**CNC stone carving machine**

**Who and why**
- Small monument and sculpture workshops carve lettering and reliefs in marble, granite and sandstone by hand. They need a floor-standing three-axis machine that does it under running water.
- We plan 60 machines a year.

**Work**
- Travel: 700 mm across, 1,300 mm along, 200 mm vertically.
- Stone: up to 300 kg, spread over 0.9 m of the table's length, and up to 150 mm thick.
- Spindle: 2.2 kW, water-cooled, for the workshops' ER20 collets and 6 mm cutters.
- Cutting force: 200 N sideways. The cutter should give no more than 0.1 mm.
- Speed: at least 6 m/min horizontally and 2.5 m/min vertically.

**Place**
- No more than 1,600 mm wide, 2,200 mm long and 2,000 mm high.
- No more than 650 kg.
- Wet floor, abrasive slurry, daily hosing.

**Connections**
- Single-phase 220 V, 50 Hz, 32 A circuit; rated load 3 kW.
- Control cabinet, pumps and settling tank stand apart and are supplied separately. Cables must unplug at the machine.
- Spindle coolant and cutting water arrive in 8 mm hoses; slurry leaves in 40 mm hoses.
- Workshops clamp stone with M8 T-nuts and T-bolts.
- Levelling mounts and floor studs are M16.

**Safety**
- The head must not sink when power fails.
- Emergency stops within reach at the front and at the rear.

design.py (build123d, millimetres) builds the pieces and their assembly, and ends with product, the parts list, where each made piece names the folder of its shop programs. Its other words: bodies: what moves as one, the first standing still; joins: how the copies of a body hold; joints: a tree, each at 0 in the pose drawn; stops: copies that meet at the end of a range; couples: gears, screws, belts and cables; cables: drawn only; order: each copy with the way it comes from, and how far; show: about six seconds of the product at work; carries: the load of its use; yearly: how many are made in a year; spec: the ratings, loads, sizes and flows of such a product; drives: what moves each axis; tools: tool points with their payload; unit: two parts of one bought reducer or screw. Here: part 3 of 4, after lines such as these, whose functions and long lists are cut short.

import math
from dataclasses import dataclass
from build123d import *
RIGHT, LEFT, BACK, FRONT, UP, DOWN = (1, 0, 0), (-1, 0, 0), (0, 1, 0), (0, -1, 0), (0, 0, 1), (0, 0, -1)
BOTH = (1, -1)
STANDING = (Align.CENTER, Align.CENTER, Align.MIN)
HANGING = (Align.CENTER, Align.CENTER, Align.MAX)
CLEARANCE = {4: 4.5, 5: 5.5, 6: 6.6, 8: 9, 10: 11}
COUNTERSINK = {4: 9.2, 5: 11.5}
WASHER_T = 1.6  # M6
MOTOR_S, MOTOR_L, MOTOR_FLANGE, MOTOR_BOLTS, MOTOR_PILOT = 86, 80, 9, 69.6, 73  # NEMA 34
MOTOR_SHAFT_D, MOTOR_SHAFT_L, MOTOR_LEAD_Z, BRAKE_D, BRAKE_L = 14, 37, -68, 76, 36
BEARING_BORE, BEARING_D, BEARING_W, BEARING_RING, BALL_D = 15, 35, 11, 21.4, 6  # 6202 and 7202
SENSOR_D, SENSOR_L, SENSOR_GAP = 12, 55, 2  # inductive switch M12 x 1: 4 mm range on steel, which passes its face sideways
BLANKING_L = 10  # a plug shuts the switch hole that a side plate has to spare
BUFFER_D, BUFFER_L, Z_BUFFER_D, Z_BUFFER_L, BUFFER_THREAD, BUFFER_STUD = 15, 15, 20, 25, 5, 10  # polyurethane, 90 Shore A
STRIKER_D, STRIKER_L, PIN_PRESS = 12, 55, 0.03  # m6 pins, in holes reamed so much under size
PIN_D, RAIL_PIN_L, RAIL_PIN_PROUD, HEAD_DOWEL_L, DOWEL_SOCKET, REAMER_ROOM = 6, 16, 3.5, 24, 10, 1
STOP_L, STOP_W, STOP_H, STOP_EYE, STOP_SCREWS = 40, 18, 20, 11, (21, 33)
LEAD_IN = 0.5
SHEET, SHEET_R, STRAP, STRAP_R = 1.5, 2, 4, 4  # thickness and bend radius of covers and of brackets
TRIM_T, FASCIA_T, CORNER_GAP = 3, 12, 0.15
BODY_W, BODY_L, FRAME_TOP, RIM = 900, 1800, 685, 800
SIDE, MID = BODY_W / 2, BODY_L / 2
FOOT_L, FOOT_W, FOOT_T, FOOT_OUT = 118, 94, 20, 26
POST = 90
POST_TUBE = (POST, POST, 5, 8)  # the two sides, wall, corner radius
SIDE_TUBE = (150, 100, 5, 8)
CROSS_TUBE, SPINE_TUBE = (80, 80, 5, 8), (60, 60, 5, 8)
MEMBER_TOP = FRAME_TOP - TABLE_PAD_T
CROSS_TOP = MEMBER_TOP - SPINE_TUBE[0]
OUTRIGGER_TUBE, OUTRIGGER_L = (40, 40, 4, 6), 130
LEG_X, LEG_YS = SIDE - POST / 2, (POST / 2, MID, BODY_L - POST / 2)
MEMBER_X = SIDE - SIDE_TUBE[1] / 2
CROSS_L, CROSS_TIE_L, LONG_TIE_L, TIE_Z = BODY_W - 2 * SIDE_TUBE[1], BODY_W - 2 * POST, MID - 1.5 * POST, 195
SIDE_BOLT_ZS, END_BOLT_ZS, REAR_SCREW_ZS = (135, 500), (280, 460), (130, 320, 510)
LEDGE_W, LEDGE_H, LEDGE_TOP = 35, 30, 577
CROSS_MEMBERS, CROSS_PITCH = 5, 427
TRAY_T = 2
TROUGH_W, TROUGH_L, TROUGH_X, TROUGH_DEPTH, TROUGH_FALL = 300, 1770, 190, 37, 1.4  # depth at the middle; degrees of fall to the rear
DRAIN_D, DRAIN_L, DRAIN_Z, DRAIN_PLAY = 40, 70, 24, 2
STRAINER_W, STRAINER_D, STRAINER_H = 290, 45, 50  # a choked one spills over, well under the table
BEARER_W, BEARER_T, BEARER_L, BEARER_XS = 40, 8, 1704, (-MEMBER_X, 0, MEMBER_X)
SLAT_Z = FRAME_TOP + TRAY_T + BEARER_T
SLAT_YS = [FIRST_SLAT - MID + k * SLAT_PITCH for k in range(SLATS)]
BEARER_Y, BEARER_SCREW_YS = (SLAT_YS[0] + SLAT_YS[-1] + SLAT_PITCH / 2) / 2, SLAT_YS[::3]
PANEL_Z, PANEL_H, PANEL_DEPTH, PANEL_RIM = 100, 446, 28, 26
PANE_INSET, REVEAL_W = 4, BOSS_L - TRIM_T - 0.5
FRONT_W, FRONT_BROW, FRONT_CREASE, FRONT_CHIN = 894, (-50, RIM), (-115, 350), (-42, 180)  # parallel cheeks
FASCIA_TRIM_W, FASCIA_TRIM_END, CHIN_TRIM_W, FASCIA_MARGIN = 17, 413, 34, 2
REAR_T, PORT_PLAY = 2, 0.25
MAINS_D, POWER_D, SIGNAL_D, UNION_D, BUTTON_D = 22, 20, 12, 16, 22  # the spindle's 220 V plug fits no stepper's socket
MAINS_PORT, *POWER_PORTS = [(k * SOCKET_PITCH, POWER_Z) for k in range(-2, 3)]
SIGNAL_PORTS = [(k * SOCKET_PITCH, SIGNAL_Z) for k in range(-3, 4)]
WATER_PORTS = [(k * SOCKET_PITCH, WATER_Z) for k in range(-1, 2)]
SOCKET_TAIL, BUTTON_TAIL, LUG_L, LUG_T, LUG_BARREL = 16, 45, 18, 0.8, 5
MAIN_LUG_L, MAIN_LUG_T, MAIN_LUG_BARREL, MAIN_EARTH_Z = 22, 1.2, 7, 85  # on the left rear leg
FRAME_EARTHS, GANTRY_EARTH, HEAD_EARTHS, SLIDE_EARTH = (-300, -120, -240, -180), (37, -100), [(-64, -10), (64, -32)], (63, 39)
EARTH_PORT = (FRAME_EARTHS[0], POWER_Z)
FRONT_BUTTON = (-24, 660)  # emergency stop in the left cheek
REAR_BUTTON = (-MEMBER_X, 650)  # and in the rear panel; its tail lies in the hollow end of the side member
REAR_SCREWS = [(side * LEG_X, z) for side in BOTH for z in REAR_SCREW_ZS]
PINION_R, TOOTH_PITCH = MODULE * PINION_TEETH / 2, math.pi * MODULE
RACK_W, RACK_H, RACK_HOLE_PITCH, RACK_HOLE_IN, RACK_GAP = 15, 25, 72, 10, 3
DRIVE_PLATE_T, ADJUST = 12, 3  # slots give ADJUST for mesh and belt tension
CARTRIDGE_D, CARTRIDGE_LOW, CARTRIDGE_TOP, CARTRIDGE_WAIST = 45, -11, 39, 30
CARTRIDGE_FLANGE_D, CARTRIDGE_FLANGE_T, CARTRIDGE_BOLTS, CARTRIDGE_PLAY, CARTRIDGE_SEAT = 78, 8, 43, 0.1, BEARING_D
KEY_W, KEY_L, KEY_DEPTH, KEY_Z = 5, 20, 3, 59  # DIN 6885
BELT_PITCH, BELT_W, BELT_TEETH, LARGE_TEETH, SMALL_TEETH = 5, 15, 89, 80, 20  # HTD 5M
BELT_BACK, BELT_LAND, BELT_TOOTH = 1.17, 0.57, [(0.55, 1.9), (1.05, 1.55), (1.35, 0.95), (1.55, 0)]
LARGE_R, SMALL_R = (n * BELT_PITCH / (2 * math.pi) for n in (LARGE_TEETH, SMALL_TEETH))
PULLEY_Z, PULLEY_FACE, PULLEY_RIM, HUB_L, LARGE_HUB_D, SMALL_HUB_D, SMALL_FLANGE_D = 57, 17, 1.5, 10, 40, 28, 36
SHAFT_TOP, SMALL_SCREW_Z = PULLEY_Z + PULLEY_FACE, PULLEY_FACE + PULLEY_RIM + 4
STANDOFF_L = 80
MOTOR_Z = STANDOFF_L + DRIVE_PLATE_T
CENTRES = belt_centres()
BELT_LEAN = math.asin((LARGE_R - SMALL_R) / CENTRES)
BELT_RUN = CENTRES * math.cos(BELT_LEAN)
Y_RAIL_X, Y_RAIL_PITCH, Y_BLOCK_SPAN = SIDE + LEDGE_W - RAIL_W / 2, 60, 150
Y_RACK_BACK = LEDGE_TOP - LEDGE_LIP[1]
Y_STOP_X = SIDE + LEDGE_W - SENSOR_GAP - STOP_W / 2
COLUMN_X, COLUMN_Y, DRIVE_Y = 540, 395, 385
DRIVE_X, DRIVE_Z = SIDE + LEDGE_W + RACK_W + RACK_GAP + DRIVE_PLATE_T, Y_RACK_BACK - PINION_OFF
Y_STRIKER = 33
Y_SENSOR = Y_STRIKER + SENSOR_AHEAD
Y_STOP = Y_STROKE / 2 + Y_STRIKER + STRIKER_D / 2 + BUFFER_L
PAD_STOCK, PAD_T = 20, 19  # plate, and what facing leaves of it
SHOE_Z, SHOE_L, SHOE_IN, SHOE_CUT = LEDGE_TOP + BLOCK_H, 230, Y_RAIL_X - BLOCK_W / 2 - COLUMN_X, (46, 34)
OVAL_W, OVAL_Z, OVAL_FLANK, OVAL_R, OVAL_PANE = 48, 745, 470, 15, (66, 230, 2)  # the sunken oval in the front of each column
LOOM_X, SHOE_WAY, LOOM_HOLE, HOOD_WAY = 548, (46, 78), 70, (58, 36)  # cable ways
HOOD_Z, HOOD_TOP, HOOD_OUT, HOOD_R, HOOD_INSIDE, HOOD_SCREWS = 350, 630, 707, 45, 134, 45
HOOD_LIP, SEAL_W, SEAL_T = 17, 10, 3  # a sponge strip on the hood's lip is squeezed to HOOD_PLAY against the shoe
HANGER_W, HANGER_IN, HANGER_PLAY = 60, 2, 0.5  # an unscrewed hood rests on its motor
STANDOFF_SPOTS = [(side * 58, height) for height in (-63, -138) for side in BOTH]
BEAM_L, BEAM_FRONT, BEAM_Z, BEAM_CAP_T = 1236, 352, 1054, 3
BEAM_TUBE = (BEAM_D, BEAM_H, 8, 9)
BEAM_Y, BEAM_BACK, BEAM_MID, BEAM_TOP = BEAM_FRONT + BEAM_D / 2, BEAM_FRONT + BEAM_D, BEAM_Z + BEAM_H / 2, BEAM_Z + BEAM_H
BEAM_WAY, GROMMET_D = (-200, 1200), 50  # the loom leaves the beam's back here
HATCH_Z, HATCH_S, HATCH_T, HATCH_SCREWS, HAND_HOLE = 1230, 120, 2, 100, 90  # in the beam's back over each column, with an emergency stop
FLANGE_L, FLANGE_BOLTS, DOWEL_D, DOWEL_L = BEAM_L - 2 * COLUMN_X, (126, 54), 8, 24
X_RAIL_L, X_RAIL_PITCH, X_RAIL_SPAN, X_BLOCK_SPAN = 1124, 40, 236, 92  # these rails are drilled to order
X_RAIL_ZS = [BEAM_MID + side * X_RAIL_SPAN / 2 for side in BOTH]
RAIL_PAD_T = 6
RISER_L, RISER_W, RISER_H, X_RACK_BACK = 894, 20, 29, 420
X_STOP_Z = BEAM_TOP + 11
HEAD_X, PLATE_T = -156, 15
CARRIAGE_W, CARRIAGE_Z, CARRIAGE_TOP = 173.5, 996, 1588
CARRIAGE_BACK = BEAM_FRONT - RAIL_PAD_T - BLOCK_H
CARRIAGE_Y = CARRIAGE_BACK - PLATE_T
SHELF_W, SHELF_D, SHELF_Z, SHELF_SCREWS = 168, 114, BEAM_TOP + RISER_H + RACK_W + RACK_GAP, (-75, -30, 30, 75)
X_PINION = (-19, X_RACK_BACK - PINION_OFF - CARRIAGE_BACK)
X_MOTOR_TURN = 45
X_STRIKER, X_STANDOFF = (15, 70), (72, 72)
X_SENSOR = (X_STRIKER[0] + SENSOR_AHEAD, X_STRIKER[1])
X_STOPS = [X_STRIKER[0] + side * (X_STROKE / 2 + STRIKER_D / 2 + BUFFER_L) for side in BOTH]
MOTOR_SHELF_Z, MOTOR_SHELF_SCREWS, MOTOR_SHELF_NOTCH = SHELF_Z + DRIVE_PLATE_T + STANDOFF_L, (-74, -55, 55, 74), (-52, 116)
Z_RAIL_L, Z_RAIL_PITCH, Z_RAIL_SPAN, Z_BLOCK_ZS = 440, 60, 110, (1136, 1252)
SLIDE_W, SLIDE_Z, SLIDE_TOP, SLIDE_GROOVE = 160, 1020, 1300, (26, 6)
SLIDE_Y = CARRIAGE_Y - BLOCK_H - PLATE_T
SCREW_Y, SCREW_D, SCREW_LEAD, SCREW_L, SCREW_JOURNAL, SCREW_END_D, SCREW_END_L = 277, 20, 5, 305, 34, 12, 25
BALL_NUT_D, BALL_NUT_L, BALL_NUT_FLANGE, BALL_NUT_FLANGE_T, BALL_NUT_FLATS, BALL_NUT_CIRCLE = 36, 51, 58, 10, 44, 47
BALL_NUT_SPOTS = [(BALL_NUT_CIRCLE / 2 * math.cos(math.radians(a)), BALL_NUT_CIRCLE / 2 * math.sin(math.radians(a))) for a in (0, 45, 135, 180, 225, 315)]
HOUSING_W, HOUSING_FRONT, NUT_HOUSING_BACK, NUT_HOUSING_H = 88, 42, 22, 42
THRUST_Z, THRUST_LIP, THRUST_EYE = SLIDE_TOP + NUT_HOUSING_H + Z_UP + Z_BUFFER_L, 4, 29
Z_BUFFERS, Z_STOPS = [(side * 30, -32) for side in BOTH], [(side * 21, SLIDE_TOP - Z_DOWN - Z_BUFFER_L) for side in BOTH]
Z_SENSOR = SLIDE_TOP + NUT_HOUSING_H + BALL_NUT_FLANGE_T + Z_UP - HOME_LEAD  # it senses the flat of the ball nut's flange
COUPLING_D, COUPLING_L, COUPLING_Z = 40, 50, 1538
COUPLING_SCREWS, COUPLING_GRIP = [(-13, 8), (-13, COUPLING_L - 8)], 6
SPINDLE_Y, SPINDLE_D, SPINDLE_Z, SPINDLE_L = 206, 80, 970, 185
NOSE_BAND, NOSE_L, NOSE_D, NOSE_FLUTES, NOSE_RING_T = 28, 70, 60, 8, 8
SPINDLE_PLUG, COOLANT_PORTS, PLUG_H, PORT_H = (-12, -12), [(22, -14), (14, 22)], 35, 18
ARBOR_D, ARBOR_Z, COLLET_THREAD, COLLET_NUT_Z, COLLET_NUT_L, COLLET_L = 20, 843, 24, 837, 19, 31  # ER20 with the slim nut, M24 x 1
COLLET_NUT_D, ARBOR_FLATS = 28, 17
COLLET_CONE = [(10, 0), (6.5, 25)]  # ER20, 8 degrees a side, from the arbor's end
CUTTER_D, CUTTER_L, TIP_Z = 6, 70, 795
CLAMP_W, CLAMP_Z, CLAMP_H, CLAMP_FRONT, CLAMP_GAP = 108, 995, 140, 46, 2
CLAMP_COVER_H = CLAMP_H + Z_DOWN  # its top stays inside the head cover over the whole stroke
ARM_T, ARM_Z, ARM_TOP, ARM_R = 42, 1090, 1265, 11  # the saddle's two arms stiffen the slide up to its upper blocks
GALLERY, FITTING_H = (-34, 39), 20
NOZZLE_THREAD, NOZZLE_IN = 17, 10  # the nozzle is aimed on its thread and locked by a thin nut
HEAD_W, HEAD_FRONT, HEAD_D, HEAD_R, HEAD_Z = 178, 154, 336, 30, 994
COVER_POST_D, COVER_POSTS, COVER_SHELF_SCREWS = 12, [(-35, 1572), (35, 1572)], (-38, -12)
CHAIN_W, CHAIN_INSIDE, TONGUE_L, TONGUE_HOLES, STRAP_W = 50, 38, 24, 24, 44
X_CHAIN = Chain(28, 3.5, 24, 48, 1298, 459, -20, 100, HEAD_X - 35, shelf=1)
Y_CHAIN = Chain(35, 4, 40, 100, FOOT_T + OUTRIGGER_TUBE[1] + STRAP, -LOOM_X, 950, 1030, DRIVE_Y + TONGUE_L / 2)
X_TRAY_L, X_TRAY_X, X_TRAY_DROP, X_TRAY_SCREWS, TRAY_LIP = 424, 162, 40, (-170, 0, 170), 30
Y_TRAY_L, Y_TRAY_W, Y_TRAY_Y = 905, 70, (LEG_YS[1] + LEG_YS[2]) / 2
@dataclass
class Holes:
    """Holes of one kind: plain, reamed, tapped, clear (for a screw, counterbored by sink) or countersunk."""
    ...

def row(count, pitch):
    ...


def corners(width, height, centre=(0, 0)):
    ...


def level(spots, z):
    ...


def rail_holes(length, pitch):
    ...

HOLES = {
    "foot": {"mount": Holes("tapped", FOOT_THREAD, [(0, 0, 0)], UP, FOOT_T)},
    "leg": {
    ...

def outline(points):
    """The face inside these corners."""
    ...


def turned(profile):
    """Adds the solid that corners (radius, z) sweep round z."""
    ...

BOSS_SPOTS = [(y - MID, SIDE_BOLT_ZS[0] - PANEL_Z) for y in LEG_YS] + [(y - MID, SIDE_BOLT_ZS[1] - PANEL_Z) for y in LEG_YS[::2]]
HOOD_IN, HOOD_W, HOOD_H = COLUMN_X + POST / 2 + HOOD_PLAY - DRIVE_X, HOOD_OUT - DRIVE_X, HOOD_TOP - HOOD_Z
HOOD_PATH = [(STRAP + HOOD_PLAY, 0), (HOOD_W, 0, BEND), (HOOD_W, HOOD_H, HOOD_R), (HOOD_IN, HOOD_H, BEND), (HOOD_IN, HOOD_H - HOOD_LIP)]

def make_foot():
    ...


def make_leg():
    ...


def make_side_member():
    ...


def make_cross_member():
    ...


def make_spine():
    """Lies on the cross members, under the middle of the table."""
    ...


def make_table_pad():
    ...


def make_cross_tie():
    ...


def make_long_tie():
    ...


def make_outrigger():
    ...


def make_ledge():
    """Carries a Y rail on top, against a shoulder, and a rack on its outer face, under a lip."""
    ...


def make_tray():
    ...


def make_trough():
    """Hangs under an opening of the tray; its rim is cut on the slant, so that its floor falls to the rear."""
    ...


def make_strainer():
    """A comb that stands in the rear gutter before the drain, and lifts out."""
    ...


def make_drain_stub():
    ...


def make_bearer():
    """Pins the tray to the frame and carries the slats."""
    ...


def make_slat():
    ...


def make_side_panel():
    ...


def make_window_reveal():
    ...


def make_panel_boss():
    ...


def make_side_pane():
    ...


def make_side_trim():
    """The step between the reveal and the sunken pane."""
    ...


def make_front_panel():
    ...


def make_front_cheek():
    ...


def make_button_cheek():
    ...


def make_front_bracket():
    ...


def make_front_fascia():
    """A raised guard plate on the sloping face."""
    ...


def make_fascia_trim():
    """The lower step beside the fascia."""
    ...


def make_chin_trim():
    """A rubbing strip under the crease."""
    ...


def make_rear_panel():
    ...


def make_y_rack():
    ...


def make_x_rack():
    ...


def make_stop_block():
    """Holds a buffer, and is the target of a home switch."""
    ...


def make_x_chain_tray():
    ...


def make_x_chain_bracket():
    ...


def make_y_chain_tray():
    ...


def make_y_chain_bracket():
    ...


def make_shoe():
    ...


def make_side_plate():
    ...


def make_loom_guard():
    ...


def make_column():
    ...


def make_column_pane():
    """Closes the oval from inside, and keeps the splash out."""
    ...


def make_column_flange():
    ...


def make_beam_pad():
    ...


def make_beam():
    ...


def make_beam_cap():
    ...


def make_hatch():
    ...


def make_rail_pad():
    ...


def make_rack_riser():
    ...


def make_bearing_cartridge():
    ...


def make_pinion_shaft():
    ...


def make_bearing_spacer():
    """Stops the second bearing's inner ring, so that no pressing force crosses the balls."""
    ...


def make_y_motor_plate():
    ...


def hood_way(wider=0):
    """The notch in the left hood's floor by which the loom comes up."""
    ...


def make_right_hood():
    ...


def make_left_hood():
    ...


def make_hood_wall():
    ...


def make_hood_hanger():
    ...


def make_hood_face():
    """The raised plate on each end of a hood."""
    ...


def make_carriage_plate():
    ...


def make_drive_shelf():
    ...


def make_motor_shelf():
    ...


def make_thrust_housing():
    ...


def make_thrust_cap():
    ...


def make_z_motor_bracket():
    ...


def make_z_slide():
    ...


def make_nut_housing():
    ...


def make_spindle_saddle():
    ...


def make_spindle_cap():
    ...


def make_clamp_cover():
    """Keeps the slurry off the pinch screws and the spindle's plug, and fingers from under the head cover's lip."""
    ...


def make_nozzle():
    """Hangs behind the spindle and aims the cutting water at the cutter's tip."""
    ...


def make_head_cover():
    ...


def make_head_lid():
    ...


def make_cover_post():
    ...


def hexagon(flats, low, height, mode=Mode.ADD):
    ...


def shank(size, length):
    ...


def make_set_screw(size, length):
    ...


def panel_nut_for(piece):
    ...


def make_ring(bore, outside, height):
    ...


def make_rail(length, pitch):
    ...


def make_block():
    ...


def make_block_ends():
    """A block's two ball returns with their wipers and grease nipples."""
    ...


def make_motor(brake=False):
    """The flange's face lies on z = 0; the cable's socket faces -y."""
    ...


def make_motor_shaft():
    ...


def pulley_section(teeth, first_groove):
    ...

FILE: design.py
def make_large_pulley():
    """Teeth from z = 0 up, the hub below; keyway and set screw on +x."""
    with BuildPart() as pulley:
        extrude(pulley_section(LARGE_TEETH, 0), PULLEY_FACE)
        with BuildSketch(Plane.XY.offset(PULLEY_FACE)):
            Circle(LARGE_R - 9)
            Circle(LARGE_HUB_D / 2, mode=Mode.SUBTRACT)
        extrude(amount=-10, mode=Mode.SUBTRACT)
        Cylinder(LARGE_HUB_D / 2, HUB_L, align=HANGING)
        Hole(BEARING_BORE / 2)
        Box(BEARING_BORE / 2 + 2.3, KEY_W, 3 * PULLEY_FACE, align=(Align.MIN, Align.CENTER, Align.CENTER), mode=Mode.SUBTRACT)
        with Locations(Plane((0, 0, -HUB_L / 2), z_dir=RIGHT)):
            Cylinder(2.5, LARGE_HUB_D / 2, align=STANDING, mode=Mode.SUBTRACT)
    return pulley.part


def make_small_pulley():
    """Teeth from z = 0 up between two flanges, the hub above; one set screw goes into the shaft's keyway."""
    with BuildPart() as pulley:
        extrude(pulley_section(SMALL_TEETH, 0), PULLEY_FACE)
        with Locations((0, 0, -PULLEY_RIM), (0, 0, PULLEY_FACE)):
            Cylinder(SMALL_FLANGE_D / 2, PULLEY_RIM, align=STANDING)
        with Locations((0, 0, PULLEY_FACE + PULLEY_RIM)):
            Cylinder(SMALL_HUB_D / 2, HUB_L, align=STANDING)
        Hole(MOTOR_SHAFT_D / 2)
        with Locations(*[Plane((0, 0, SMALL_SCREW_Z), z_dir=way) for way in (RIGHT, BACK)]):
            Cylinder(2, SMALL_HUB_D / 2, align=STANDING, mode=Mode.SUBTRACT)
    return pulley.part


def belt_point(s, out):
    """So far along the belt, clockwise from where it leaves the large pulley, and so far outside its pitch line."""
    sin, cos, wrap = math.sin(BELT_LEAN), math.cos(BELT_LEAN), SMALL_R * (math.pi - 2 * BELT_LEAN)
    if s < BELT_RUN:
        return (LARGE_R + out) * sin + s * cos, (LARGE_R + out) * cos - s * sin
    s -= BELT_RUN
    if s < wrap:
        angle = math.pi / 2 - BELT_LEAN - s / SMALL_R
        return CENTRES + (SMALL_R + out) * math.cos(angle), (SMALL_R + out) * math.sin(angle)
    s -= wrap
    if s < BELT_RUN:
        return CENTRES + (SMALL_R + out) * sin - s * cos, -(SMALL_R + out) * cos - s * sin
    angle = BELT_LEAN - math.pi / 2 - (s - BELT_RUN) / LARGE_R
    return (LARGE_R + out) * math.cos(angle), (LARGE_R + out) * math.sin(angle)


def make_belt():
    tooth = [(side * u, -BELT_LAND - depth) for side in (-1, 1) for u, depth in BELT_TOOTH[::side]]
    (ax, ay), (bx, by) = belt_point(0, BELT_BACK), belt_point(BELT_RUN, BELT_BACK)
    with BuildPart() as belt:
        with BuildSketch():
            with BuildLine():
                Line((ax, -ay), (bx, -by))
                ThreePointArc((bx, -by), (CENTRES + SMALL_R + BELT_BACK, 0), (bx, by))
                Line((bx, by), (ax, ay))
                ThreePointArc((ax, ay), (-LARGE_R - BELT_BACK, 0), (ax, -ay))
            make_face()
            add(outline([belt_point((k + 0.5) * BELT_PITCH + u, out) for k in range(BELT_TEETH) for u, out in tooth]), mode=Mode.SUBTRACT)
        extrude(amount=BELT_W / 2, both=True)
    return belt.part


def make_ball_screw():
    """Its shoulder lies on z = 0, the ball thread below."""
    top = SCREW_JOURNAL + SCREW_END_L
    with BuildPart() as screw:
        turned(shank(SCREW_D, SCREW_L) + [(SCREW_D / 2, 0), (BEARING_BORE / 2, 0), (BEARING_BORE / 2, SCREW_JOURNAL - LEAD_IN), (BEARING_BORE / 2 - LEAD_IN, SCREW_JOURNAL),
                                          (SCREW_END_D / 2, SCREW_JOURNAL), (SCREW_END_D / 2, top - LEAD_IN), (SCREW_END_D / 2 - LEAD_IN, top), (0, top)])
    return screw.part


def make_ball_nut():
    with BuildPart() as nut:
        with BuildSketch():
            Circle(BALL_NUT_FLANGE / 2)
            Rectangle(BALL_NUT_FLANGE, BALL_NUT_FLATS, mode=Mode.INTERSECT)
            with Locations(*BALL_NUT_SPOTS):
                Circle(CLEARANCE[6] / 2, mode=Mode.SUBTRACT)
        extrude(amount=BALL_NUT_FLANGE_T)
        turned(shank(BALL_NUT_D, BALL_NUT_L - BALL_NUT_FLANGE_T) + [(BALL_NUT_D / 2, 0), (0, 0)])
        Hole(SCREW_D / 2)
    return nut.part


def make_screw_locknut():
    with BuildPart() as nut:
        Cylinder(BEARING_RING / 2 - 0.2, 5, align=STANDING)
        hexagon(22, 5, 6)
        Hole(BEARING_BORE / 2)
    return nut.part


def make_coupling():
    """Two slit clamping hubs with a spider between them."""
    with BuildPart() as coupling:
        Cylinder(COUPLING_D / 2, COUPLING_L, align=STANDING)
        chamfer(coupling.edges().filter_by(GeomType.CIRCLE), 1)
        with BuildSketch(Plane.XY.offset(COUPLING_L / 2)):
            Circle(COUPLING_D / 2)
            Circle(COUPLING_D / 2 - 1, mode=Mode.SUBTRACT)
        extrude(amount=6, both=True, mode=Mode.SUBTRACT)
        Hole(SCREW_END_D / 2)
        with Locations((0, 0, COUPLING_L)):
            Hole(MOTOR_SHAFT_D / 2, COUPLING_L / 2)
        for y, z in COUPLING_SCREWS:
            with Locations((0, 0, z)):
                Box(1.5, COUPLING_D, 22, align=(Align.CENTER, Align.MAX, Align.CENTER), mode=Mode.SUBTRACT)
            with Locations(Plane((0, y, z), z_dir=RIGHT)):
                Hole(2.5)
            with Locations(Plane((COUPLING_D / 2, y, z), z_dir=RIGHT)):
                CounterBoreHole(CLEARANCE[5] / 2, 4.5, COUPLING_D / 2 - COUPLING_GRIP, COUPLING_D / 2)
    return coupling.part


def make_buffer(diameter, length):
    with BuildPart() as buffer:
        Cylinder(diameter / 2, length, align=STANDING)
        Cylinder(BUFFER_THREAD / 2, BUFFER_STUD, align=HANGING)
    return buffer.part


# ================================================================ bought: spindle
def make_spindle_body():
    with BuildPart() as body:
        Cylinder(SPINDLE_D / 2, SPINDLE_L, align=STANDING)
        chamfer(body.edges().sort_by(Axis.Z)[-1], 2)
        Hole(ARBOR_D / 2 + 0.05, SPINDLE_L - 20)
        with Locations((*SPINDLE_PLUG, SPINDLE_L)):
            Cylinder(12, PLUG_H, align=STANDING)
        with Locations(*level(COOLANT_PORTS, SPINDLE_L)):
            Cylinder(6, PORT_H, align=STANDING)
            Hole(2.5, PORT_H)
        with BuildSketch(Plane.XY.offset(SPINDLE_L - 12)):  # the water jacket
            Circle(30)
            Circle(23, mode=Mode.SUBTRACT)
        extrude(amount=-140, mode=Mode.SUBTRACT)
    return body.part


def make_spindle_nose():
    with BuildPart() as nose:
        turned([(ARBOR_D / 2 + 0.05, 0), (SPINDLE_D / 2 - 1, 0), (SPINDLE_D / 2, -1), (SPINDLE_D / 2, -NOSE_BAND), (NOSE_D / 2, -NOSE_L), (ARBOR_D / 2 + 0.05, -NOSE_L)])
        with BuildSketch(Plane.XY.offset(-NOSE_BAND - 6)):
            with PolarLocations(SPINDLE_D / 2 - 2, NOSE_FLUTES):
                Circle(6)
        extrude(amount=-NOSE_L, mode=Mode.SUBTRACT)
    return nose.part


def make_nose_ring():
    """The bright dust cap of the front bearings."""
    with BuildPart() as ring:
        Cylinder(NOSE_D / 2, NOSE_RING_T, align=HANGING)
        fillet(ring.edges().sort_by(Axis.Z)[0], 2)
        Hole(ARBOR_D / 2 + 0.05)
    return ring.part


def make_spindle_arbor():
    top = SPINDLE_Z + SPINDLE_L - 20.1 - ARBOR_Z
    with BuildPart() as arbor:
        turned([(0, 32), (COLLET_CONE[1][0], 32), *COLLET_CONE[::-1], (COLLET_THREAD / 2, 0), (COLLET_THREAD / 2, 17), (ARBOR_D / 2, 20), (ARBOR_D / 2, top), (0, top)])
        with Locations(*[(side * (ARBOR_FLATS + ARBOR_D) / 2, 0, 32) for side in BOTH]):  # for the second spanner
            Box(ARBOR_D, ARBOR_D, 10, mode=Mode.SUBTRACT)
    return arbor.part


def make_collet():
    nose = COLLET_NUT_Z - ARBOR_Z
    with BuildPart() as collet:
        turned([(CUTTER_D / 2 - 0.02, nose), (8, nose), (8, -3), (10, -3), *COLLET_CONE, (CUTTER_D / 2 - 0.02, nose + COLLET_L)])
        for start, first in ((nose - 4, 0), (nose + 4, 45)):  # slit from each end in turn
            with Locations((0, 0, start)):
                with PolarLocations(7, 4, first):
                    Box(10, 0.4, COLLET_L, align=STANDING, mode=Mode.SUBTRACT)
    return collet.part


def make_collet_nut():
    with BuildPart() as nut:
        Cylinder(COLLET_NUT_D / 2, COLLET_NUT_L, align=STANDING)
        with PolarLocations(COLLET_NUT_D / 2, 6):  # for the spanner
            Box(4, 4, 2, align=STANDING, mode=Mode.SUBTRACT)
        with Locations((0, 0, COLLET_NUT_L)):
            CounterBoreHole(8.1, COLLET_THREAD / 2, COLLET_NUT_L - 3)
    return nut.part


def make_cutter():
    with BuildPart() as cutter:
        turned([(0, 0), (0.4, 0), (CUTTER_D / 2, 16), (CUTTER_D / 2, CUTTER_L - LEAD_IN), (CUTTER_D / 2 - LEAD_IN, CUTTER_L), (0, CUTTER_L)])
    return cutter.part


# ================================================================ bought: electrics and water
def make_sensor():
    """Its sensing face lies on z = 0."""
    with BuildPart() as sensor:
        Cylinder(SENSOR_D / 2, SENSOR_L, align=STANDING)
        chamfer(sensor.edges().filter_by(GeomType.CIRCLE), LEAD_IN)
    return sensor.part


def make_socket(size):
    """A keyed panel socket; the panel's outer face lies on z = 0."""
    with BuildPart() as socket:
        Cylinder(size / 2, SOCKET_TAIL, align=HANGING)
        Cylinder(size / 2 + 3, 3, align=STANDING)
        Cylinder(size / 2, 14, align=STANDING)
        with BuildSketch(Plane.XY.offset(14)):
            Circle(size / 2 - 1.5)
            with Locations((0, size / 2 - 1.5)):
                Rectangle(1.5, 2, mode=Mode.SUBTRACT)
            with PolarLocations(size / 5, 4, 45):
                Circle(size / 20, mode=Mode.SUBTRACT)
        extrude(amount=-9, mode=Mode.SUBTRACT)
    return socket.part


def make_union():
    with BuildPart() as union:
        Cylinder(UNION_D / 2, SOCKET_TAIL, align=HANGING)
        hexagon(19, 0, 5)
        Cylinder(7, 16, align=STANDING)
        Hole(3)
    return union.part


def make_water_fitting():
    with BuildPart() as fitting:
        Cylinder(4, 8, align=HANGING)
        hexagon(13, 0, 8)
        Cylinder(6.4, FITTING_H, align=STANDING)
        Hole(2.5)
    return fitting.part


def make_stop_button():
    with BuildPart() as button:
        turned([(0, -BUTTON_TAIL), (10, -BUTTON_TAIL), (10, -14), (BUTTON_D / 2, -14), (BUTTON_D / 2, 0), (15, 0), (15, 10), (10, 10), (10, 18), (20, 18), (20, 30, 6), (0, 30)])
    return button.part


def make_earth_lug(size, reach, thickness, barrel):
    with BuildPart() as lug:
        Cylinder(0.95 * size, thickness, align=STANDING)
        with Locations((reach, 0)):
            for length, height in ((reach, thickness), (reach - 1.5 * size, barrel)):
                Box(length, barrel, height, align=(Align.MAX, Align.CENTER, Align.MIN))
        Hole(size / 2 + 0.15)
    return lug.part


def make_grommet():
    hole, wall = GROMMET_D / 2, BEAM_TUBE[2]
    with BuildPart() as grommet:
        turned([(hole - 3, 2), (hole + 3, 2), (hole + 3, 0), (hole, 0), (hole, -wall), (hole + 1, -wall), (hole - 1, -wall - 3), (hole - 3, -wall - 3)])
    return grommet.part


def make_hood_seal():
    with BuildPart() as seal:
        Box(SEAL_T, HOOD_INSIDE + 2 * SHEET, SEAL_W, align=(Align.MAX, Align.CENTER, Align.MIN))
    return seal.part


def make_edge_guard():
    lip, wall = 4, 1.2
    with BuildPart() as guard:
        extrude(Plane.XY.offset(-wall) * (hood_way(lip) - hood_way(-wall)), SHEET + 2 * wall)
        extrude(hood_way(2 * lip) - hood_way(), SHEET, mode=Mode.SUBTRACT)
        split(bisect_by=Plane.YZ.offset(HOOD_PATH[0][0]))
    return guard.part


def chain_band(chain, half):
    """The chain's side view, so far to each side of its pins; x = 0 lies at the bend's centre, y = 0 on the tray."""
    centre, outer, inner = chain.height / 2 + chain.radius, chain.radius + half, chain.radius - half
    with BuildSketch() as side:
        with Locations((0, centre)):
            Circle(outer)
            Circle(inner, mode=Mode.SUBTRACT)
            Rectangle(2 * outer, 3 * outer, align=(Align.MAX, Align.CENTER), mode=Mode.SUBTRACT)
        for end, y in ((chain.fixed, centre - chain.radius), (chain.moving, centre + chain.radius)):
            with Locations((0, y)):
                Rectangle(chain.bend - end, 2 * half, align=(Align.MAX, Align.CENTER))
    return Plane.XZ * side.sketch


def chain_pins(chain):
    """The place and heading of each pin in the side view, from the fixed end on."""
    lower, upper, arc = chain.bend - chain.fixed, chain.bend - chain.moving, math.pi * chain.radius
    pins = []
    for k in range(int((lower + arc + upper) // chain.pitch)):
        s = (k + 0.5) * chain.pitch - lower
        turn = min(max(s, 0), arc)
        pins.append(Pos(0, chain.height / 2 + chain.radius) * Rot(Z=math.degrees(turn / chain.radius)) * Pos(s - turn, -chain.radius))
    return pins


def tongue_spots(chain):
    ends = ((chain.fixed, 0), (chain.moving, 2 * chain.radius))
    return [(end - chain.bend - TONGUE_L / 2, 0, z + chain.wall) for end, z in ends]


def chain_holes(chain):
    return Holes("countersunk", 4, [(x, y, z) for x, _, z in tongue_spots(chain) for y in row(2, TONGUE_HOLES)], DOWN, chain.wall)


def make_chain(chain):
    with BuildPart() as links:
        extrude(chain_band(chain, chain.height / 2), CHAIN_W / 2, both=True)
        extrude(chain_band(chain, chain.height / 2 - chain.wall), CHAIN_INSIDE / 2, both=True, mode=Mode.SUBTRACT)
        if chain.shelf:
            extrude(chain_band(chain, chain.shelf / 2), CHAIN_INSIDE / 2, both=True)
        with BuildSketch(Plane.XZ):  # the gaps between the links
            with Locations(*chain_pins(chain)):
                with GridLocations(0, chain.height, 1, 2):
                    Rectangle(chain.pitch / 6, 2 * chain.wall + 2)
        extrude(amount=CHAIN_W, both=True, mode=Mode.SUBTRACT)
        with BuildSketch(*[Plane.XZ.offset(side * CHAIN_W / 2) for side in BOTH]):  # the pins' ends
            with Locations(*chain_pins(chain)):
                Circle(chain.height / 5)
        extrude(amount=1, both=True, mode=Mode.SUBTRACT)
        with Locations(*tongue_spots(chain)):
            Box(TONGUE_L, CHAIN_W, chain.wall, align=HANGING)
        with Locations(*chain_holes(chain).spots):
            CounterSinkHole(CLEARANCE[4] / 2, COUNTERSINK[4] / 2, chain.wall, 90)
    return links.part


# ================================================================ places
def at(origin, z=UP, x=None):
    return Plane(origin, x_dir=x, z_dir=z).location


def sides(place):
    """The right-hand place, and the left-hand one that half a turn about the bed's middle gives."""
    return [place, Pos(0, BODY_L) * Rot(Z=180) * place]


def within(frames, *places):
    return [frame * place for frame in frames for place in places]


def heads(frames, holes, lift=0):
    """Where the heads of the screws bear that go into these holes."""
    return within(frames, *[mouth * Pos(Z=lift - holes.sink) for mouth in holes.mouths()])


def with_heads(piece, group, lift=0):
    return heads(AT[piece], HOLES[folder(piece)][group], lift)


def folder(piece):
    return piece.lower().replace(" ", "_")


def facet(start, end):
    """On the front panel, at the crease: x across, y up that facet."""
    return at((0, *FRONT_CREASE), (0, start[1] - end[1], end[0] - start[0]), RIGHT)


def meshed(frame, rack_middle):
    """The pinion, turned so that a tooth stands in the rack's nearest gap."""
    offset = (frame.inverse() * rack_middle).position.X
    return frame * Rot(Z=90 - math.degrees(math.remainder(offset, TOOTH_PITCH) / PINION_R))


FLUSH = -0.12  # a countersunk head lies just under the face
CLADDING = sides(at((SIDE + PANEL_DEPTH, MID, PANEL_Z), LEFT, FRONT))
CARRIAGE, SCREW_AXIS, SPINDLE_AXIS = Pos(HEAD_X, CARRIAGE_BACK), Pos(HEAD_X, SCREW_Y), Pos(HEAD_X, SPINDLE_Y)
SHELF_TOP = CARRIAGE * Pos(Z=SHELF_Z + DRIVE_PLATE_T)
Y_DRIVES = [at((side * DRIVE_X, DRIVE_Y, DRIVE_Z), (side, 0, 0), (0, side, 0)) for side in BOTH]
DRIVES = Y_DRIVES + [SHELF_TOP * Pos(*X_PINION)]  # right, left, X; y points to the rack
BELT_TURNS, MOTOR_TURNS = (-90, -90, X_MOTOR_TURN), (0, 0, -90)
BELTS = [drive * Rot(Z=turn) for drive, turn in zip(DRIVES, BELT_TURNS)]
SMALL_TURN = 90 - math.degrees(BELT_LEAN + (BELT_PITCH / 2 - BELT_RUN) / SMALL_R)
ROTORS = within(BELTS, Pos(CENTRES, 0) * Rot(Z=SMALL_TURN))
Z_MOTOR = SCREW_AXIS * at((0, 0, CARRIAGE_TOP + PLATE_T), DOWN, RIGHT)
Y_GUIDES = [at((side * Y_RAIL_X, 0, LEDGE_TOP), UP, BACK) for side in BOTH]
X_GUIDES = [at((0, BEAM_FRONT - RAIL_PAD_T, z), FRONT, RIGHT) for z in X_RAIL_ZS]
Z_GUIDES = [at((HEAD_X + x, CARRIAGE_Y, 0), FRONT, UP) for x in row(2, Z_RAIL_SPAN)]
COLUMNS = [at((side * COLUMN_X, COLUMN_Y, 0), UP, (side, 0, 0)) for side in BOTH]
HOODS = [at((side * DRIVE_X, DRIVE_Y, HOOD_Z), UP, (side, 0, 0)) for side in BOTH]
COVER = Pos(HEAD_X, HEAD_FRONT, HEAD_Z)
TROUGHS = [Pos(side * TROUGH_X, MID, FRAME_TOP) * Rot(X=-TROUGH_FALL) * Pos(Z=-TROUGH_DEPTH) for side in BOTH]

HATCHES = [at((side * COLUMN_X, BEAM_BACK, HATCH_Z), BACK, (-side, 0, 0)) for side in BOTH]
BUTTON_SEATS = ([(at((SHEET - FRONT_W / 2, *FRONT_BUTTON), LEFT, UP), SHEET)] + [(hatch, HATCH_T) for hatch in HATCHES]
                + [(at((REAR_BUTTON[0], BODY_L, REAR_BUTTON[1]), BACK, DOWN), REAR_T)])
Y_SENSOR_TIP = SIDE + LEDGE_W - DRIVE_X
Y_SENSORS = [drive * Pos(-side * Y_SENSOR, 0) for drive, side in zip(Y_DRIVES, BOTH)]


def ports(spots, inside=False):
    return [at((x, BODY_L if inside else BODY_L + REAR_T, z), FRONT if inside else BACK, DOWN) for x, z in spots]


AT = {
    "Foot": [Pos(side * (SIDE + FOOT_OUT - FOOT_L / 2), y) for side in BOTH for y in LEG_YS],
    "Leg": [Pos(side * LEG_X, y, FOOT_T) for side in BOTH for y in LEG_YS],
    "Side member": [Pos(side * MEMBER_X, MID, MEMBER_TOP - SIDE_TUBE[0] / 2) for side in BOTH],
    "Cross member": [Pos(0, MID + y, CROSS_TOP - CROSS_TUBE[1] / 2) for y in row(CROSS_MEMBERS, CROSS_PITCH)],
    "Spine": [Pos(0, MID, MEMBER_TOP - SPINE_TUBE[0] / 2)],
    "Table pad": [Pos(x, MID, MEMBER_TOP) for x in BEARER_XS],
    "Cross tie": [Pos(0, y, TIE_Z) for y in LEG_YS],
    "Long tie": [Pos(side * LEG_X, (a + b) / 2, TIE_Z) for side in BOTH for a, b in zip(LEG_YS, LEG_YS[1:])],
    "Outrigger": [Pos(-SIDE - OUTRIGGER_L / 2, y, FOOT_T + OUTRIGGER_TUBE[1] / 2) for y in LEG_YS[1:]],
    "Ledge": sides(Pos(SIDE, MID, LEDGE_TOP)),
    "Tray": [Pos(0, MID, FRAME_TOP)],
    "Trough": TROUGHS,
    "Drain stub": within(TROUGHS, at((0, TROUGH_L / 2, DRAIN_Z), FRONT)),
    "Strainer": within(TROUGHS, Pos(0, TROUGH_L / 2 - TRAY_T - SHEET_R, TRAY_T + STRAINER_H / 2)),
    "Bearer": [Pos(x, MID + BEARER_Y, FRAME_TOP + TRAY_T) for x in BEARER_XS],
    "Slat": [Pos(0, MID + y, SLAT_Z) for y in SLAT_YS],
    "Side panel": within(CLADDING, Pos(0, PANEL_H / 2)),
    "Window reveal": within(CLADDING, Pos(Z=SHEET + REVEAL_W / 2)),
    "Panel boss": within(CLADDING, *[Pos(x, y, SHEET) for x, y in BOSS_SPOTS]),
    "Side pane": within(CLADDING, Pos(Z=PANEL_DEPTH - SHEET)),
    "Side trim": within(CLADDING, Pos(Z=PANEL_DEPTH - SHEET - TRIM_T)),
    "Front panel": [Pos(Z=FRONT_CHIN[1])],
    "Front cheek": [at((FRONT_W / 2 - SHEET, 0, FRONT_CHIN[1]), RIGHT, BACK)],
    "Button cheek": [at((-FRONT_W / 2, 0, FRONT_CHIN[1]), RIGHT, BACK)],
    "Front bracket": [at((side * LEG_X, 0, sum(END_BOLT_ZS) / 2), FRONT, (side, 0, 0)) for side in BOTH],
    "Front fascia": [facet(FRONT_CREASE, FRONT_BROW)],
    "Fascia trim": [facet(FRONT_CREASE, FRONT_BROW)],
    "Chin trim": [facet(FRONT_CHIN, FRONT_CREASE) * Pos(0, -FASCIA_MARGIN)],
    "Rear panel": [at((0, BODY_L + REAR_T, PANEL_Z), FRONT, RIGHT)],
    "Y rack": sides(at((SIDE + LEDGE_W, MID, Y_RACK_BACK), RIGHT, BACK)),
    "X rack": [Pos(0, X_RACK_BACK, BEAM_TOP + RISER_H)],
    "Stop block": [at((side * Y_STOP_X, MID + end * Y_STOP, LEDGE_TOP - LEDGE_H), DOWN, (0, -end, 0)) for side in BOTH for end in BOTH]
    + [at((x, X_RACK_BACK - RISER_W, X_STOP_Z), FRONT, (-side, 0, 0)) for x, side in zip(X_STOPS, BOTH)]
    + [at((HEAD_X + x, CARRIAGE_Y, z), FRONT, UP) for x, z in Z_STOPS],
    "X chain tray": [Pos(X_TRAY_X, BEAM_BACK, X_CHAIN.floor)],
    "X chain bracket": [Pos(X_CHAIN.moving - TONGUE_L / 2, CARRIAGE_BACK + SHELF_D, X_CHAIN.seat)],
    "Y chain tray": [Pos(-LOOM_X, Y_TRAY_Y, Y_CHAIN.floor)],
    "Y chain bracket": [Pos(-DRIVE_X, DRIVE_Y, Y_CHAIN.seat)],
    "X chain": [Pos(X_CHAIN.bend, X_CHAIN.across, X_CHAIN.floor)],
    "Y chain": [at((Y_CHAIN.across, Y_CHAIN.bend, Y_CHAIN.floor), UP, BACK)],
    "Shoe": within(COLUMNS, Pos(Z=SHOE_Z)),
    "Side plate": Y_DRIVES,
    "Loom guard": Y_DRIVES[1:],
    "Column": [Pos(side * COLUMN_X, COLUMN_Y, SHOE_Z + PAD_T) for side in BOTH],
    "Column pane": [at((side * COLUMN_X, COLUMN_Y - POST / 2 + POST_TUBE[2], OVAL_Z), BACK, RIGHT) for side in BOTH],
    "Column flange": within(COLUMNS, Pos(Z=BEAM_Z - 2 * PAD_T)),
    "Beam pad": [Pos(side * COLUMN_X, COLUMN_Y, BEAM_Z - PAD_T) for side in BOTH],
    "Beam dowel": within(COLUMNS, *[Pos(x, 0, BEAM_Z - PAD_T - DOWEL_L / 2) for x in row(2, FLANGE_BOLTS[0])]),
    "Beam": [Pos(0, BEAM_Y, BEAM_MID)],
    "Beam cap": [at((side * (BEAM_L / 2 - BEAM_CAP_T), BEAM_Y, BEAM_MID), (side, 0, 0), BACK) for side in BOTH],
    "Grommet": [at((BEAM_WAY[0], BEAM_BACK, BEAM_WAY[1]), BACK)] + [Pos(side * COLUMN_X, BEAM_Y, BEAM_Z + BEAM_TUBE[2]) for side in BOTH],
    "Hatch": HATCHES,
    "Rail pad": [guide * Pos(Z=-RAIL_PAD_T) * Rot(Z=turn) for guide, turn in zip(X_GUIDES, (180, 0))],
    "Rack riser": [Pos(0, X_RACK_BACK - RACK_HOLE_IN, BEAM_TOP)],
    "Y rail": within(Y_GUIDES, Pos(MID, 0)),
    "Y block": within(Y_GUIDES, *[Pos(COLUMN_Y + y, 0) for y in row(2, Y_BLOCK_SPAN)]),
    "X rail": X_GUIDES,
    "X block": within(X_GUIDES, *[Pos(HEAD_X + x, 0) for x in row(2, X_BLOCK_SPAN)]),
    "Z rail": within(Z_GUIDES, Pos(CARRIAGE_Z + Z_RAIL_L / 2, 0)),
    "Z block": within(Z_GUIDES, *[Pos(z, 0) for z in Z_BLOCK_ZS]),
    "Bearing cartridge": DRIVES,
    "Pinion bearing": within(DRIVES, Pos(Z=CARTRIDGE_LOW), Pos(Z=CARTRIDGE_TOP - BEARING_W)),
    "Bearing spacer": within(DRIVES, Pos(Z=CARTRIDGE_LOW + BEARING_W)),
    "Circlip": within(DRIVES, Pos(Z=CARTRIDGE_TOP + 0.05)),
    "Belt": within(BELTS, Pos(Z=PULLEY_Z + PULLEY_FACE / 2)),
    "Small pulley": within(ROTORS, Pos(Z=PULLEY_Z)),
    "Motor set screw": within(ROTORS, at((MOTOR_SHAFT_D / 2 - KEY_DEPTH + 8, 0, PULLEY_Z + SMALL_SCREW_Z), RIGHT), at((0, MOTOR_SHAFT_D / 2 + 8, PULLEY_Z + SMALL_SCREW_Z), BACK)),
    "Stepper": [belt * Pos(CENTRES, 0, MOTOR_Z) * Rot(Z=turn - back) * Rot(Y=180) for belt, back, turn in zip(BELTS, BELT_TURNS, MOTOR_TURNS)],
    "Stepper shaft": within(ROTORS, Pos(Z=MOTOR_Z) * Rot(X=180)),
    "Standoff": within(Y_DRIVES, *[Pos(*spot) for spot in STANDOFF_SPOTS]) + [SHELF_TOP * Pos(*X_STANDOFF)],
    "Striker": within(Y_DRIVES, *[Pos(side * Y_STRIKER, 0, -STRIKER_L) for side in BOTH]) + [SHELF_TOP * Pos(*X_STRIKER, -STRIKER_L)],
    "Y motor plate": within(Y_DRIVES, Pos(Z=STANDOFF_L)),
    "Right hood": HOODS[:1],
    "Left hood": HOODS[1:],
    "Edge guard": HOODS[1:],
    "Hood seal": within(HOODS, Pos(HOOD_IN, 0, HOOD_H - HOOD_LIP + 1)),
    "Hood hanger": within(HOODS, Pos(MOTOR_Z + HANGER_IN, 0, DRIVE_Z - CENTRES + MOTOR_S / 2 + HANGER_PLAY - HOOD_Z)),
    "Carriage plate": [Pos(HEAD_X, CARRIAGE_Y, CARRIAGE_Z)],
    "Drive shelf": [CARRIAGE * Pos(Z=SHELF_Z)],
    "Motor shelf": [CARRIAGE * Pos(Z=MOTOR_SHELF_Z)],
    "Thrust housing": [SCREW_AXIS * Pos(Z=THRUST_Z)],
    "Thrust bearing": [SCREW_AXIS * Pos(Z=THRUST_Z + THRUST_LIP + k * BEARING_W) for k in range(2)],
    "Thrust cap": [SCREW_AXIS * Pos(Z=THRUST_Z + THRUST_LIP + 2 * BEARING_W)],
    "Ball screw": [SCREW_AXIS * Pos(Z=THRUST_Z + THRUST_LIP)],
    "Ball nut": [SCREW_AXIS * Pos(Z=SLIDE_TOP + NUT_HOUSING_H)],
    "Coupling": [SCREW_AXIS * Pos(Z=COUPLING_Z)],
    "Z motor bracket": [SCREW_AXIS * Pos(Z=CARRIAGE_TOP)],
    "Brake stepper": [Z_MOTOR],
    "Z slide": [Pos(HEAD_X, SLIDE_Y, SLIDE_Z)],
    "Nut housing": [SCREW_AXIS * Pos(Z=SLIDE_TOP)],
    "Spindle saddle": [SPINDLE_AXIS * Pos(Z=CLAMP_Z)],
    "Spindle body": [SPINDLE_AXIS * Pos(Z=SPINDLE_Z)],
    "Nose ring": [SPINDLE_AXIS * Pos(Z=SPINDLE_Z - NOSE_L)],
    "Clamp cover": [SPINDLE_AXIS * Pos(Z=CLAMP_Z + CLAMP_COVER_H / 2)],
    "Spindle arbor": [SPINDLE_AXIS * Pos(Z=ARBOR_Z)],
    "Collet nut": [SPINDLE_AXIS * Pos(Z=COLLET_NUT_Z)],
    "Cutter": [SPINDLE_AXIS * Pos(Z=TIP_Z)],
    "Nozzle": [SPINDLE_AXIS * at((*GALLERY, CLAMP_Z + NOZZLE_IN), UP, (-GALLERY[0], -GALLERY[1], 0))],
    "Nozzle nut": [SPINDLE_AXIS * at((*GALLERY, CLAMP_Z), DOWN, RIGHT)],
    "Water fitting": [SPINDLE_AXIS * Pos(*GALLERY, CLAMP_Z + CLAMP_H)],
    "Head cover": [COVER],
    "Cover post": [CARRIAGE * at((x, 0, z), BACK) for x, z in COVER_POSTS],
    "Home switch": within(Y_SENSORS, Pos(Z=Y_SENSOR_TIP))
    + [CARRIAGE * Pos(*X_SENSOR, X_STOP_Z + STOP_W / 2 + SENSOR_GAP), at((HEAD_X, CARRIAGE_Y, Z_SENSOR), BACK)],
    "Switch nut": within(Y_SENSORS, Pos(Z=-DRIVE_PLATE_T) * Rot(X=180)) + [SHELF_TOP * Pos(*X_SENSOR), CARRIAGE * at((0, 0, Z_SENSOR), BACK)],
    "Blanking plug": [drive * Pos(side * Y_SENSOR, 0) for drive, side in zip(Y_DRIVES, BOTH)],
    "Spindle socket": ports([MAINS_PORT]),
    "Spindle socket nut": ports([MAINS_PORT], inside=True),
    "Power socket": ports(POWER_PORTS),
    "Power socket nut": ports(POWER_PORTS, inside=True),
    "Signal socket": ports(SIGNAL_PORTS),
    "Signal socket nut": ports(SIGNAL_PORTS, inside=True),
    "Water union": ports(WATER_PORTS),
    "Water union nut": ports(WATER_PORTS, inside=True),
    "Stop button": [inside * Pos(Z=thickness) for inside, thickness in BUTTON_SEATS],
    "Stop button nut": [inside * Rot(X=180) for inside, _ in BUTTON_SEATS],
    "Earth stud": ports([EARTH_PORT]),
    "Main earth lug": [at((-LEG_X, BODY_L, MAIN_EARTH_Z), BACK, RIGHT)],
}
SAME_PLACE = {"Y block ends": "Y block", "X block ends": "X block", "Z block ends": "Z block", "Pinion bearing ring": "Pinion bearing",
              "Thrust bearing ring": "Thrust bearing", "Screw locknut": "Thrust cap", "Brake stepper shaft": "Brake stepper",
              "Spindle cap": "Spindle saddle", "Spindle nose": "Spindle body", "Collet": "Spindle arbor", "Head lid": "Head cover"}
AT |= {piece: AT[other] for piece, other in SAME_PLACE.items()}
PINIONS = [meshed(drive, middle) for drive, middle in zip(DRIVES, AT["Y rack"] + AT["X rack"])]
EARTH_SEATS = (within(AT["Cross member"][-1:], *[at((x, 0, -CROSS_TUBE[1] / 2), DOWN, way) for x, way in zip(FRAME_EARTHS, (RIGHT, FRONT, FRONT, FRONT))])
               + within(Y_DRIVES[1:], at((*GANTRY_EARTH, 0), UP, FRONT))
               + within(AT["Z motor bracket"], *[at((x, y, PLATE_T), UP, way) for (x, y), way in zip(HEAD_EARTHS, (BACK, FRONT))])
               + within(AT["Spindle saddle"], at((*SLIDE_EARTH, ARM_TOP - CLAMP_Z), UP, FRONT)))
AT |= {
    "Pinion shaft": PINIONS,
    "Key": PINIONS,
    "Large pulley": within(PINIONS, Pos(Z=PULLEY_Z)),
    "Pulley set screw": within(PINIONS, at((BEARING_BORE / 2 - KEY_DEPTH + KEY_W + 10, 0, PULLEY_Z - HUB_L / 2), RIGHT)),
    "Hood wall": within(HOODS, *[at((0, y, 0), FRONT, RIGHT) for y in (-HOOD_INSIDE / 2, HOOD_INSIDE / 2 + SHEET)]),
    "Hood face": within(HOODS, *[at((0, y, 0), FRONT, RIGHT) for y in (-HOOD_INSIDE / 2 - SHEET, HOOD_INSIDE / 2 + SHEET + FASCIA_T)]),
    "Buffer": with_heads("Stop block", "buffer")[:-len(Z_STOPS)],
    "Bottom buffer": with_heads("Stop block", "buffer")[-len(Z_STOPS):],
    "Top buffer": with_heads("Thrust housing", "buffer"),
    "Rail pin": with_heads("Carriage plate", "rail pin", RAIL_PIN_PROUD - RAIL_PIN_L),
    "Housing dowel": with_heads("Carriage plate", "housing dowel", -PLATE_T),
    "Bracket dowel": with_heads("Carriage plate", "bracket dowel", -DOWEL_SOCKET),
    "Saddle dowel": with_heads("Z slide", "dowel", -PLATE_T),
    "Earth lug": within(ports([EARTH_PORT], inside=True), Rot(Z=90)) + EARTH_SEATS,
    "Earth nut": within(ports([EARTH_PORT], inside=True), Pos(Z=LUG_T)),
    "Main earth screw": within(AT["Main earth lug"], Pos(Z=MAIN_LUG_T)),
    "Earth screw": within(EARTH_SEATS, Pos(Z=LUG_T)),
    "Side panel bolt": with_heads("Panel boss", "bolt", SHEET + POST),
    "Front panel bolt": [at((side * LEG_X, POST, z), BACK) for side in BOTH for z in END_BOLT_ZS],
    "Rear panel screw": ports(REAR_SCREWS),
    "Bearer screw": with_heads("Bearer", "frame", FLUSH),
    "Slat screw": with_heads("Slat", "bearer"),
    "Y rail screw": heads(AT["Y rail"], rail_holes(BODY_L, Y_RAIL_PITCH)),
    "X rail screw": heads(AT["X rail"], rail_holes(X_RAIL_L, X_RAIL_PITCH)),
    "Z rail screw": heads(AT["Z rail"], rail_holes(Z_RAIL_L, Z_RAIL_PITCH)),
    "Y rack screw": with_heads("Y rack", "bolt"),
    "X rack screw": with_heads("X rack", "bolt"),
    "Stop screw": with_heads("Stop block", "bolt"),
    "Y block screw": with_heads("Shoe", "block"),
    "Side plate screw": with_heads("Shoe", "plate"),
    "Guard screw": with_heads("Loom guard", "plate"),
    "Hatch screw": with_heads("Beam", "hatch", HATCH_T),
    "X block screw": with_heads("Carriage plate", "block"),
    "Z block screw": with_heads("Z slide", "block"),
    "Beam bolt": with_heads("Column flange", "bolt"),
    "Cartridge washer": within(DRIVES, *[Pos(x, y, CARTRIDGE_FLANGE_T) for x, y in corners(CARTRIDGE_BOLTS, CARTRIDGE_BOLTS)]),
    "Standoff washer": within(AT["Standoff"], Pos(Z=MOTOR_Z)),
    "Motor shelf washer": with_heads("Motor shelf", "carriage", PLATE_T),
    "Motor screw": [place for piece in ("Y motor plate", "Motor shelf", "Z motor bracket") for place in with_heads(piece, "motor", MOTOR_FLANGE)],
    "Drive shelf screw": with_heads("Carriage plate", "shelf"),
    "Bracket screw": with_heads("Z motor bracket", "carriage"),
    "Thrust housing screw": with_heads("Thrust housing", "carriage", PLATE_T),
    "Thrust cap screw": with_heads("Thrust cap", "bolt"),
    "Ball nut screw": with_heads("Nut housing", "nut", BALL_NUT_FLANGE_T),
    "Nut housing screw": with_heads("Nut housing", "slide"),
    "Saddle screw": with_heads("Spindle saddle", "ear"),
    "Saddle arm screw": with_heads("Spindle saddle", "arm"),
    "Pinch screw": with_heads("Spindle cap", "pinch"),
    "Clamp cover screw": with_heads("Clamp cover", "cap"),
    "Coupling screw": within(AT["Coupling"], *[at((COUPLING_GRIP, y, z), RIGHT) for y, z in COUPLING_SCREWS]),
    "Post screw": with_heads("Carriage plate", "post"),
    "Cover screw": with_heads("Head lid", "post") + with_heads("Head lid", "shelf") + with_heads("Head cover", "side"),
    "Hood screw": with_heads("Right hood", "plate") + with_heads("Left hood", "plate"),
    "X tray screw": with_heads("X chain tray", "beam"),
    "X bracket screw": with_heads("X chain bracket", "shelf"),
    "Y tray screw": with_heads("Y chain tray", "outrigger"),
    "Y bracket screw": with_heads("Y chain bracket", "plate"),
    "Chain screw": heads(AT["Y chain"], chain_holes(Y_CHAIN), FLUSH) + heads(AT["X chain"], chain_holes(X_CHAIN), FLUSH),
}
AT |= {f"{piece} screw": within(AT[f"{piece} washer"], Pos(Z=WASHER_T)) for piece in ("Cartridge", "Standoff", "Motor shelf")}


def placed(piece, shape):
    return [place * shape for place in AT[piece]]


if __name__ == "__main__":
    assembly = Compound(children=[
        *placed("Foot", make_foot()),  # Foot
        *placed("Leg", make_leg()),  # Leg
        *placed("Side member", make_side_member()),  # Side member
        *placed("Cross member", make_cross_member()),  # Cross member
        *placed("Spine", make_spine()),  # Spine
        *placed("Table pad", make_table_pad()),  # Table pad
        *placed("Cross tie", make_cross_tie()),  # Cross tie
        *placed("Long tie", make_long_tie()),  # Long tie
        *placed("Outrigger", make_outrigger()),  # Outrigger
        *placed("Ledge", make_ledge()),  # Ledge
        *placed("Shoe", make_shoe()),  # Shoe
        *placed("Side plate", make_side_plate()),  # Side plate
        *placed("Loom guard", make_loom_guard()),  # Loom guard
        *placed("Column", make_column()),  # Column
        *placed("Column pane", make_column_pane()),  # Column pane
        *placed("Column flange", make_column_flange()),  # Column flange
        *placed("Rack riser", make_rack_riser()),  # Rack riser
        *placed("X chain tray", make_x_chain_tray()),  # X chain tray
        *placed("X chain bracket", make_x_chain_bracket()),  # X chain bracket
        *placed("Y chain tray", make_y_chain_tray()),  # Y chain tray
        *placed("Y chain bracket", make_y_chain_bracket()),  # Y chain bracket
        *placed("Beam", make_beam()),  # Beam
        *placed("Beam pad", make_beam_pad()),  # Beam pad
        *placed("Beam cap", make_beam_cap()),  # Beam cap
        *placed("Hatch", make_hatch()),  # Hatch
        *placed("Rail pad", make_rail_pad()),  # Rail pad
        *placed("Panel boss", make_panel_boss()),  # Panel boss
        *placed("Front bracket", make_front_bracket()),  # Front bracket
        *placed("Side panel", make_side_panel()),  # Side panel
        *placed("Window reveal", make_window_reveal()),  # Window reveal
        *placed("Front panel", make_front_panel()),  # Front panel
        *placed("Front cheek", make_front_cheek()),  # Front cheek
        *placed("Button cheek", make_button_cheek()),  # Button cheek
        *placed("Rear panel", make_rear_panel()),  # Rear panel
        *placed("Right hood", make_right_hood()),  # Right hood
        *placed("Left hood", make_left_hood()),  # Left hood
        *placed("Hood wall", make_hood_wall()),  # Hood wall
        *placed("Hood hanger", make_hood_hanger()),  # Hood hanger
        *placed("Head cover", make_head_cover()),  # Head cover
        *placed("Head lid", make_head_lid()),  # Head lid
        *placed("Side pane", make_side_pane()),  # Side pane
        *placed("Tray", make_tray()),  # Tray
        *placed("Trough", make_trough()),  # Trough
        *placed("Strainer", make_strainer()),  # Strainer
        *placed("Drain stub", make_drain_stub()),  # Drain stub
        *placed("Bearer", make_bearer()),  # Bearer
        *placed("Nozzle", make_nozzle()),  # Nozzle
        *placed("Slat", make_slat()),  # Slat
        *placed("Side trim", make_side_trim()),  # Side trim
        *placed("Fascia trim", make_fascia_trim()),  # Fascia trim
        *placed("Chin trim", make_chin_trim()),  # Chin trim
        *placed("Front fascia", make_front_fascia()),  # Front fascia
        *placed("Hood face", make_hood_face()),  # Hood face
        *placed("Y rack", make_y_rack()),  # Y rack
        *placed("X rack", make_x_rack()),  # X rack
        *placed("Pinion shaft", make_pinion_shaft()),  # Pinion shaft
        *placed("Stop block", make_stop_block()),  # Stop block
        *placed("Thrust cap", make_thrust_cap()),  # Thrust cap
        *placed("Bearing cartridge", make_bearing_cartridge()),  # Bearing cartridge
        *placed("Bearing spacer", make_bearing_spacer()),  # Bearing spacer
        *placed("Carriage plate", make_carriage_plate()),  # Carriage plate
        *placed("Drive shelf", make_drive_shelf()),  # Drive shelf
        *placed("Z slide", make_z_slide()),  # Z slide
        *placed("Spindle saddle", make_spindle_saddle()),  # Spindle saddle
        *placed("Y motor plate", make_y_motor_plate()),  # Y motor plate
        *placed("Motor shelf", make_motor_shelf()),  # Motor shelf
        *placed("Thrust housing", make_thrust_housing()),  # Thrust housing
        *placed("Z motor bracket", make_z_motor_bracket()),  # Z motor bracket
        *placed("Nut housing", make_nut_housing()),  # Nut housing
        *placed("Spindle cap", make_spindle_cap()),  # Spindle cap
        *placed("Clamp cover", make_clamp_cover()),  # Clamp cover
        *placed("Cover post", make_cover_post()),  # Cover post
        *placed("Y rail", make_rail(BODY_L, Y_RAIL_PITCH)),  # Y rail
        *placed("Y block", make_block()),  # Y block
        *placed("Y block ends", make_block_ends()),  # Y block ends
        *placed("X rail", make_rail(X_RAIL_L, X_RAIL_PITCH)),  # X rail
        *placed("X block", make_block()),  # X block
        *placed("X block ends", make_block_ends()),  # X block ends
        *placed("Z rail", make_rail(Z_RAIL_L, Z_RAIL_PITCH)),  # Z rail
        *placed("Z block", make_block()),  # Z block
        *placed("Z block ends", make_block_ends()),  # Z block ends
        *placed("Stepper", make_motor()),  # Stepper
        *placed("Stepper shaft", make_motor_shaft()),  # Stepper shaft
        *placed("Brake stepper", make_motor(brake=True)),  # Brake stepper
        *placed("Brake stepper shaft", make_motor_shaft()),  # Brake stepper shaft
        *placed("Large pulley", make_large_pulley()),  # Large pulley
        *placed("Small pulley", make_small_pulley()),  # Small pulley
        *placed("Belt", make_belt()),  # Belt
        *placed("Ball screw", make_ball_screw()),  # Ball screw
        *placed("Ball nut", make_ball_nut()),  # Ball nut
        *placed("Screw locknut", make_screw_locknut()),  # Screw locknut
        *placed("Thrust bearing", make_ring(BEARING_RING + 0.1, BEARING_D, BEARING_W)),  # Thrust bearing
        *placed("Thrust bearing ring", make_ring(BEARING_BORE, BEARING_RING, BEARING_W)),  # Thrust bearing ring
        *placed("Coupling", make_coupling()),  # Coupling
        *placed("Spindle body", make_spindle_body()),  # Spindle body
        *placed("Spindle nose", make_spindle_nose()),  # Spindle nose
        *placed("Nose ring", make_nose_ring()),  # Nose ring
        *placed("Spindle arbor", make_spindle_arbor()),  # Spindle arbor
        *placed("Collet", make_collet()),  # Collet
        *placed("Collet nut", make_collet_nut()),  # Collet nut
        *placed("Cutter", make_cutter()),  # Cutter
        *placed("Buffer", make_buffer(BUFFER_D, BUFFER_L)),  # Buffer
        *placed("Top buffer", make_buffer(Z_BUFFER_D, Z_BUFFER_L)),  # Top buffer
        *placed("Bottom buffer", make_buffer(Z_BUFFER_D, Z_BUFFER_L)),  # Bottom buffer
        *placed("Home switch", make_sensor()),  # Home switch
        *placed("Spindle socket", make_socket(MAINS_D)),  # Spindle socket
        *placed("Power socket", make_socket(POWER_D)),  # Power socket
        *placed("Signal socket", make_socket(SIGNAL_D)),  # Signal socket
        *placed("Water union", make_union()),  # Water union
        *placed("Water fitting", make_water_fitting()),  # Water fitting
        *placed("Stop button", make_stop_button()),  # Stop button
        *placed("Switch nut", panel_nut_for("Switch nut")),  # Switch nut
        *placed("Blanking plug", make_set_screw(SENSOR_D, BLANKING_L)),  # Blanking plug
        *placed("Signal socket nut", panel_nut_for("Signal socket nut")),  # Signal socket nut
        *placed("Power socket nut", panel_nut_for("Power socket nut")),  # Power socket nut
        *placed("Spindle socket nut", panel_nut_for("Spindle socket nut")),  # Spindle socket nut
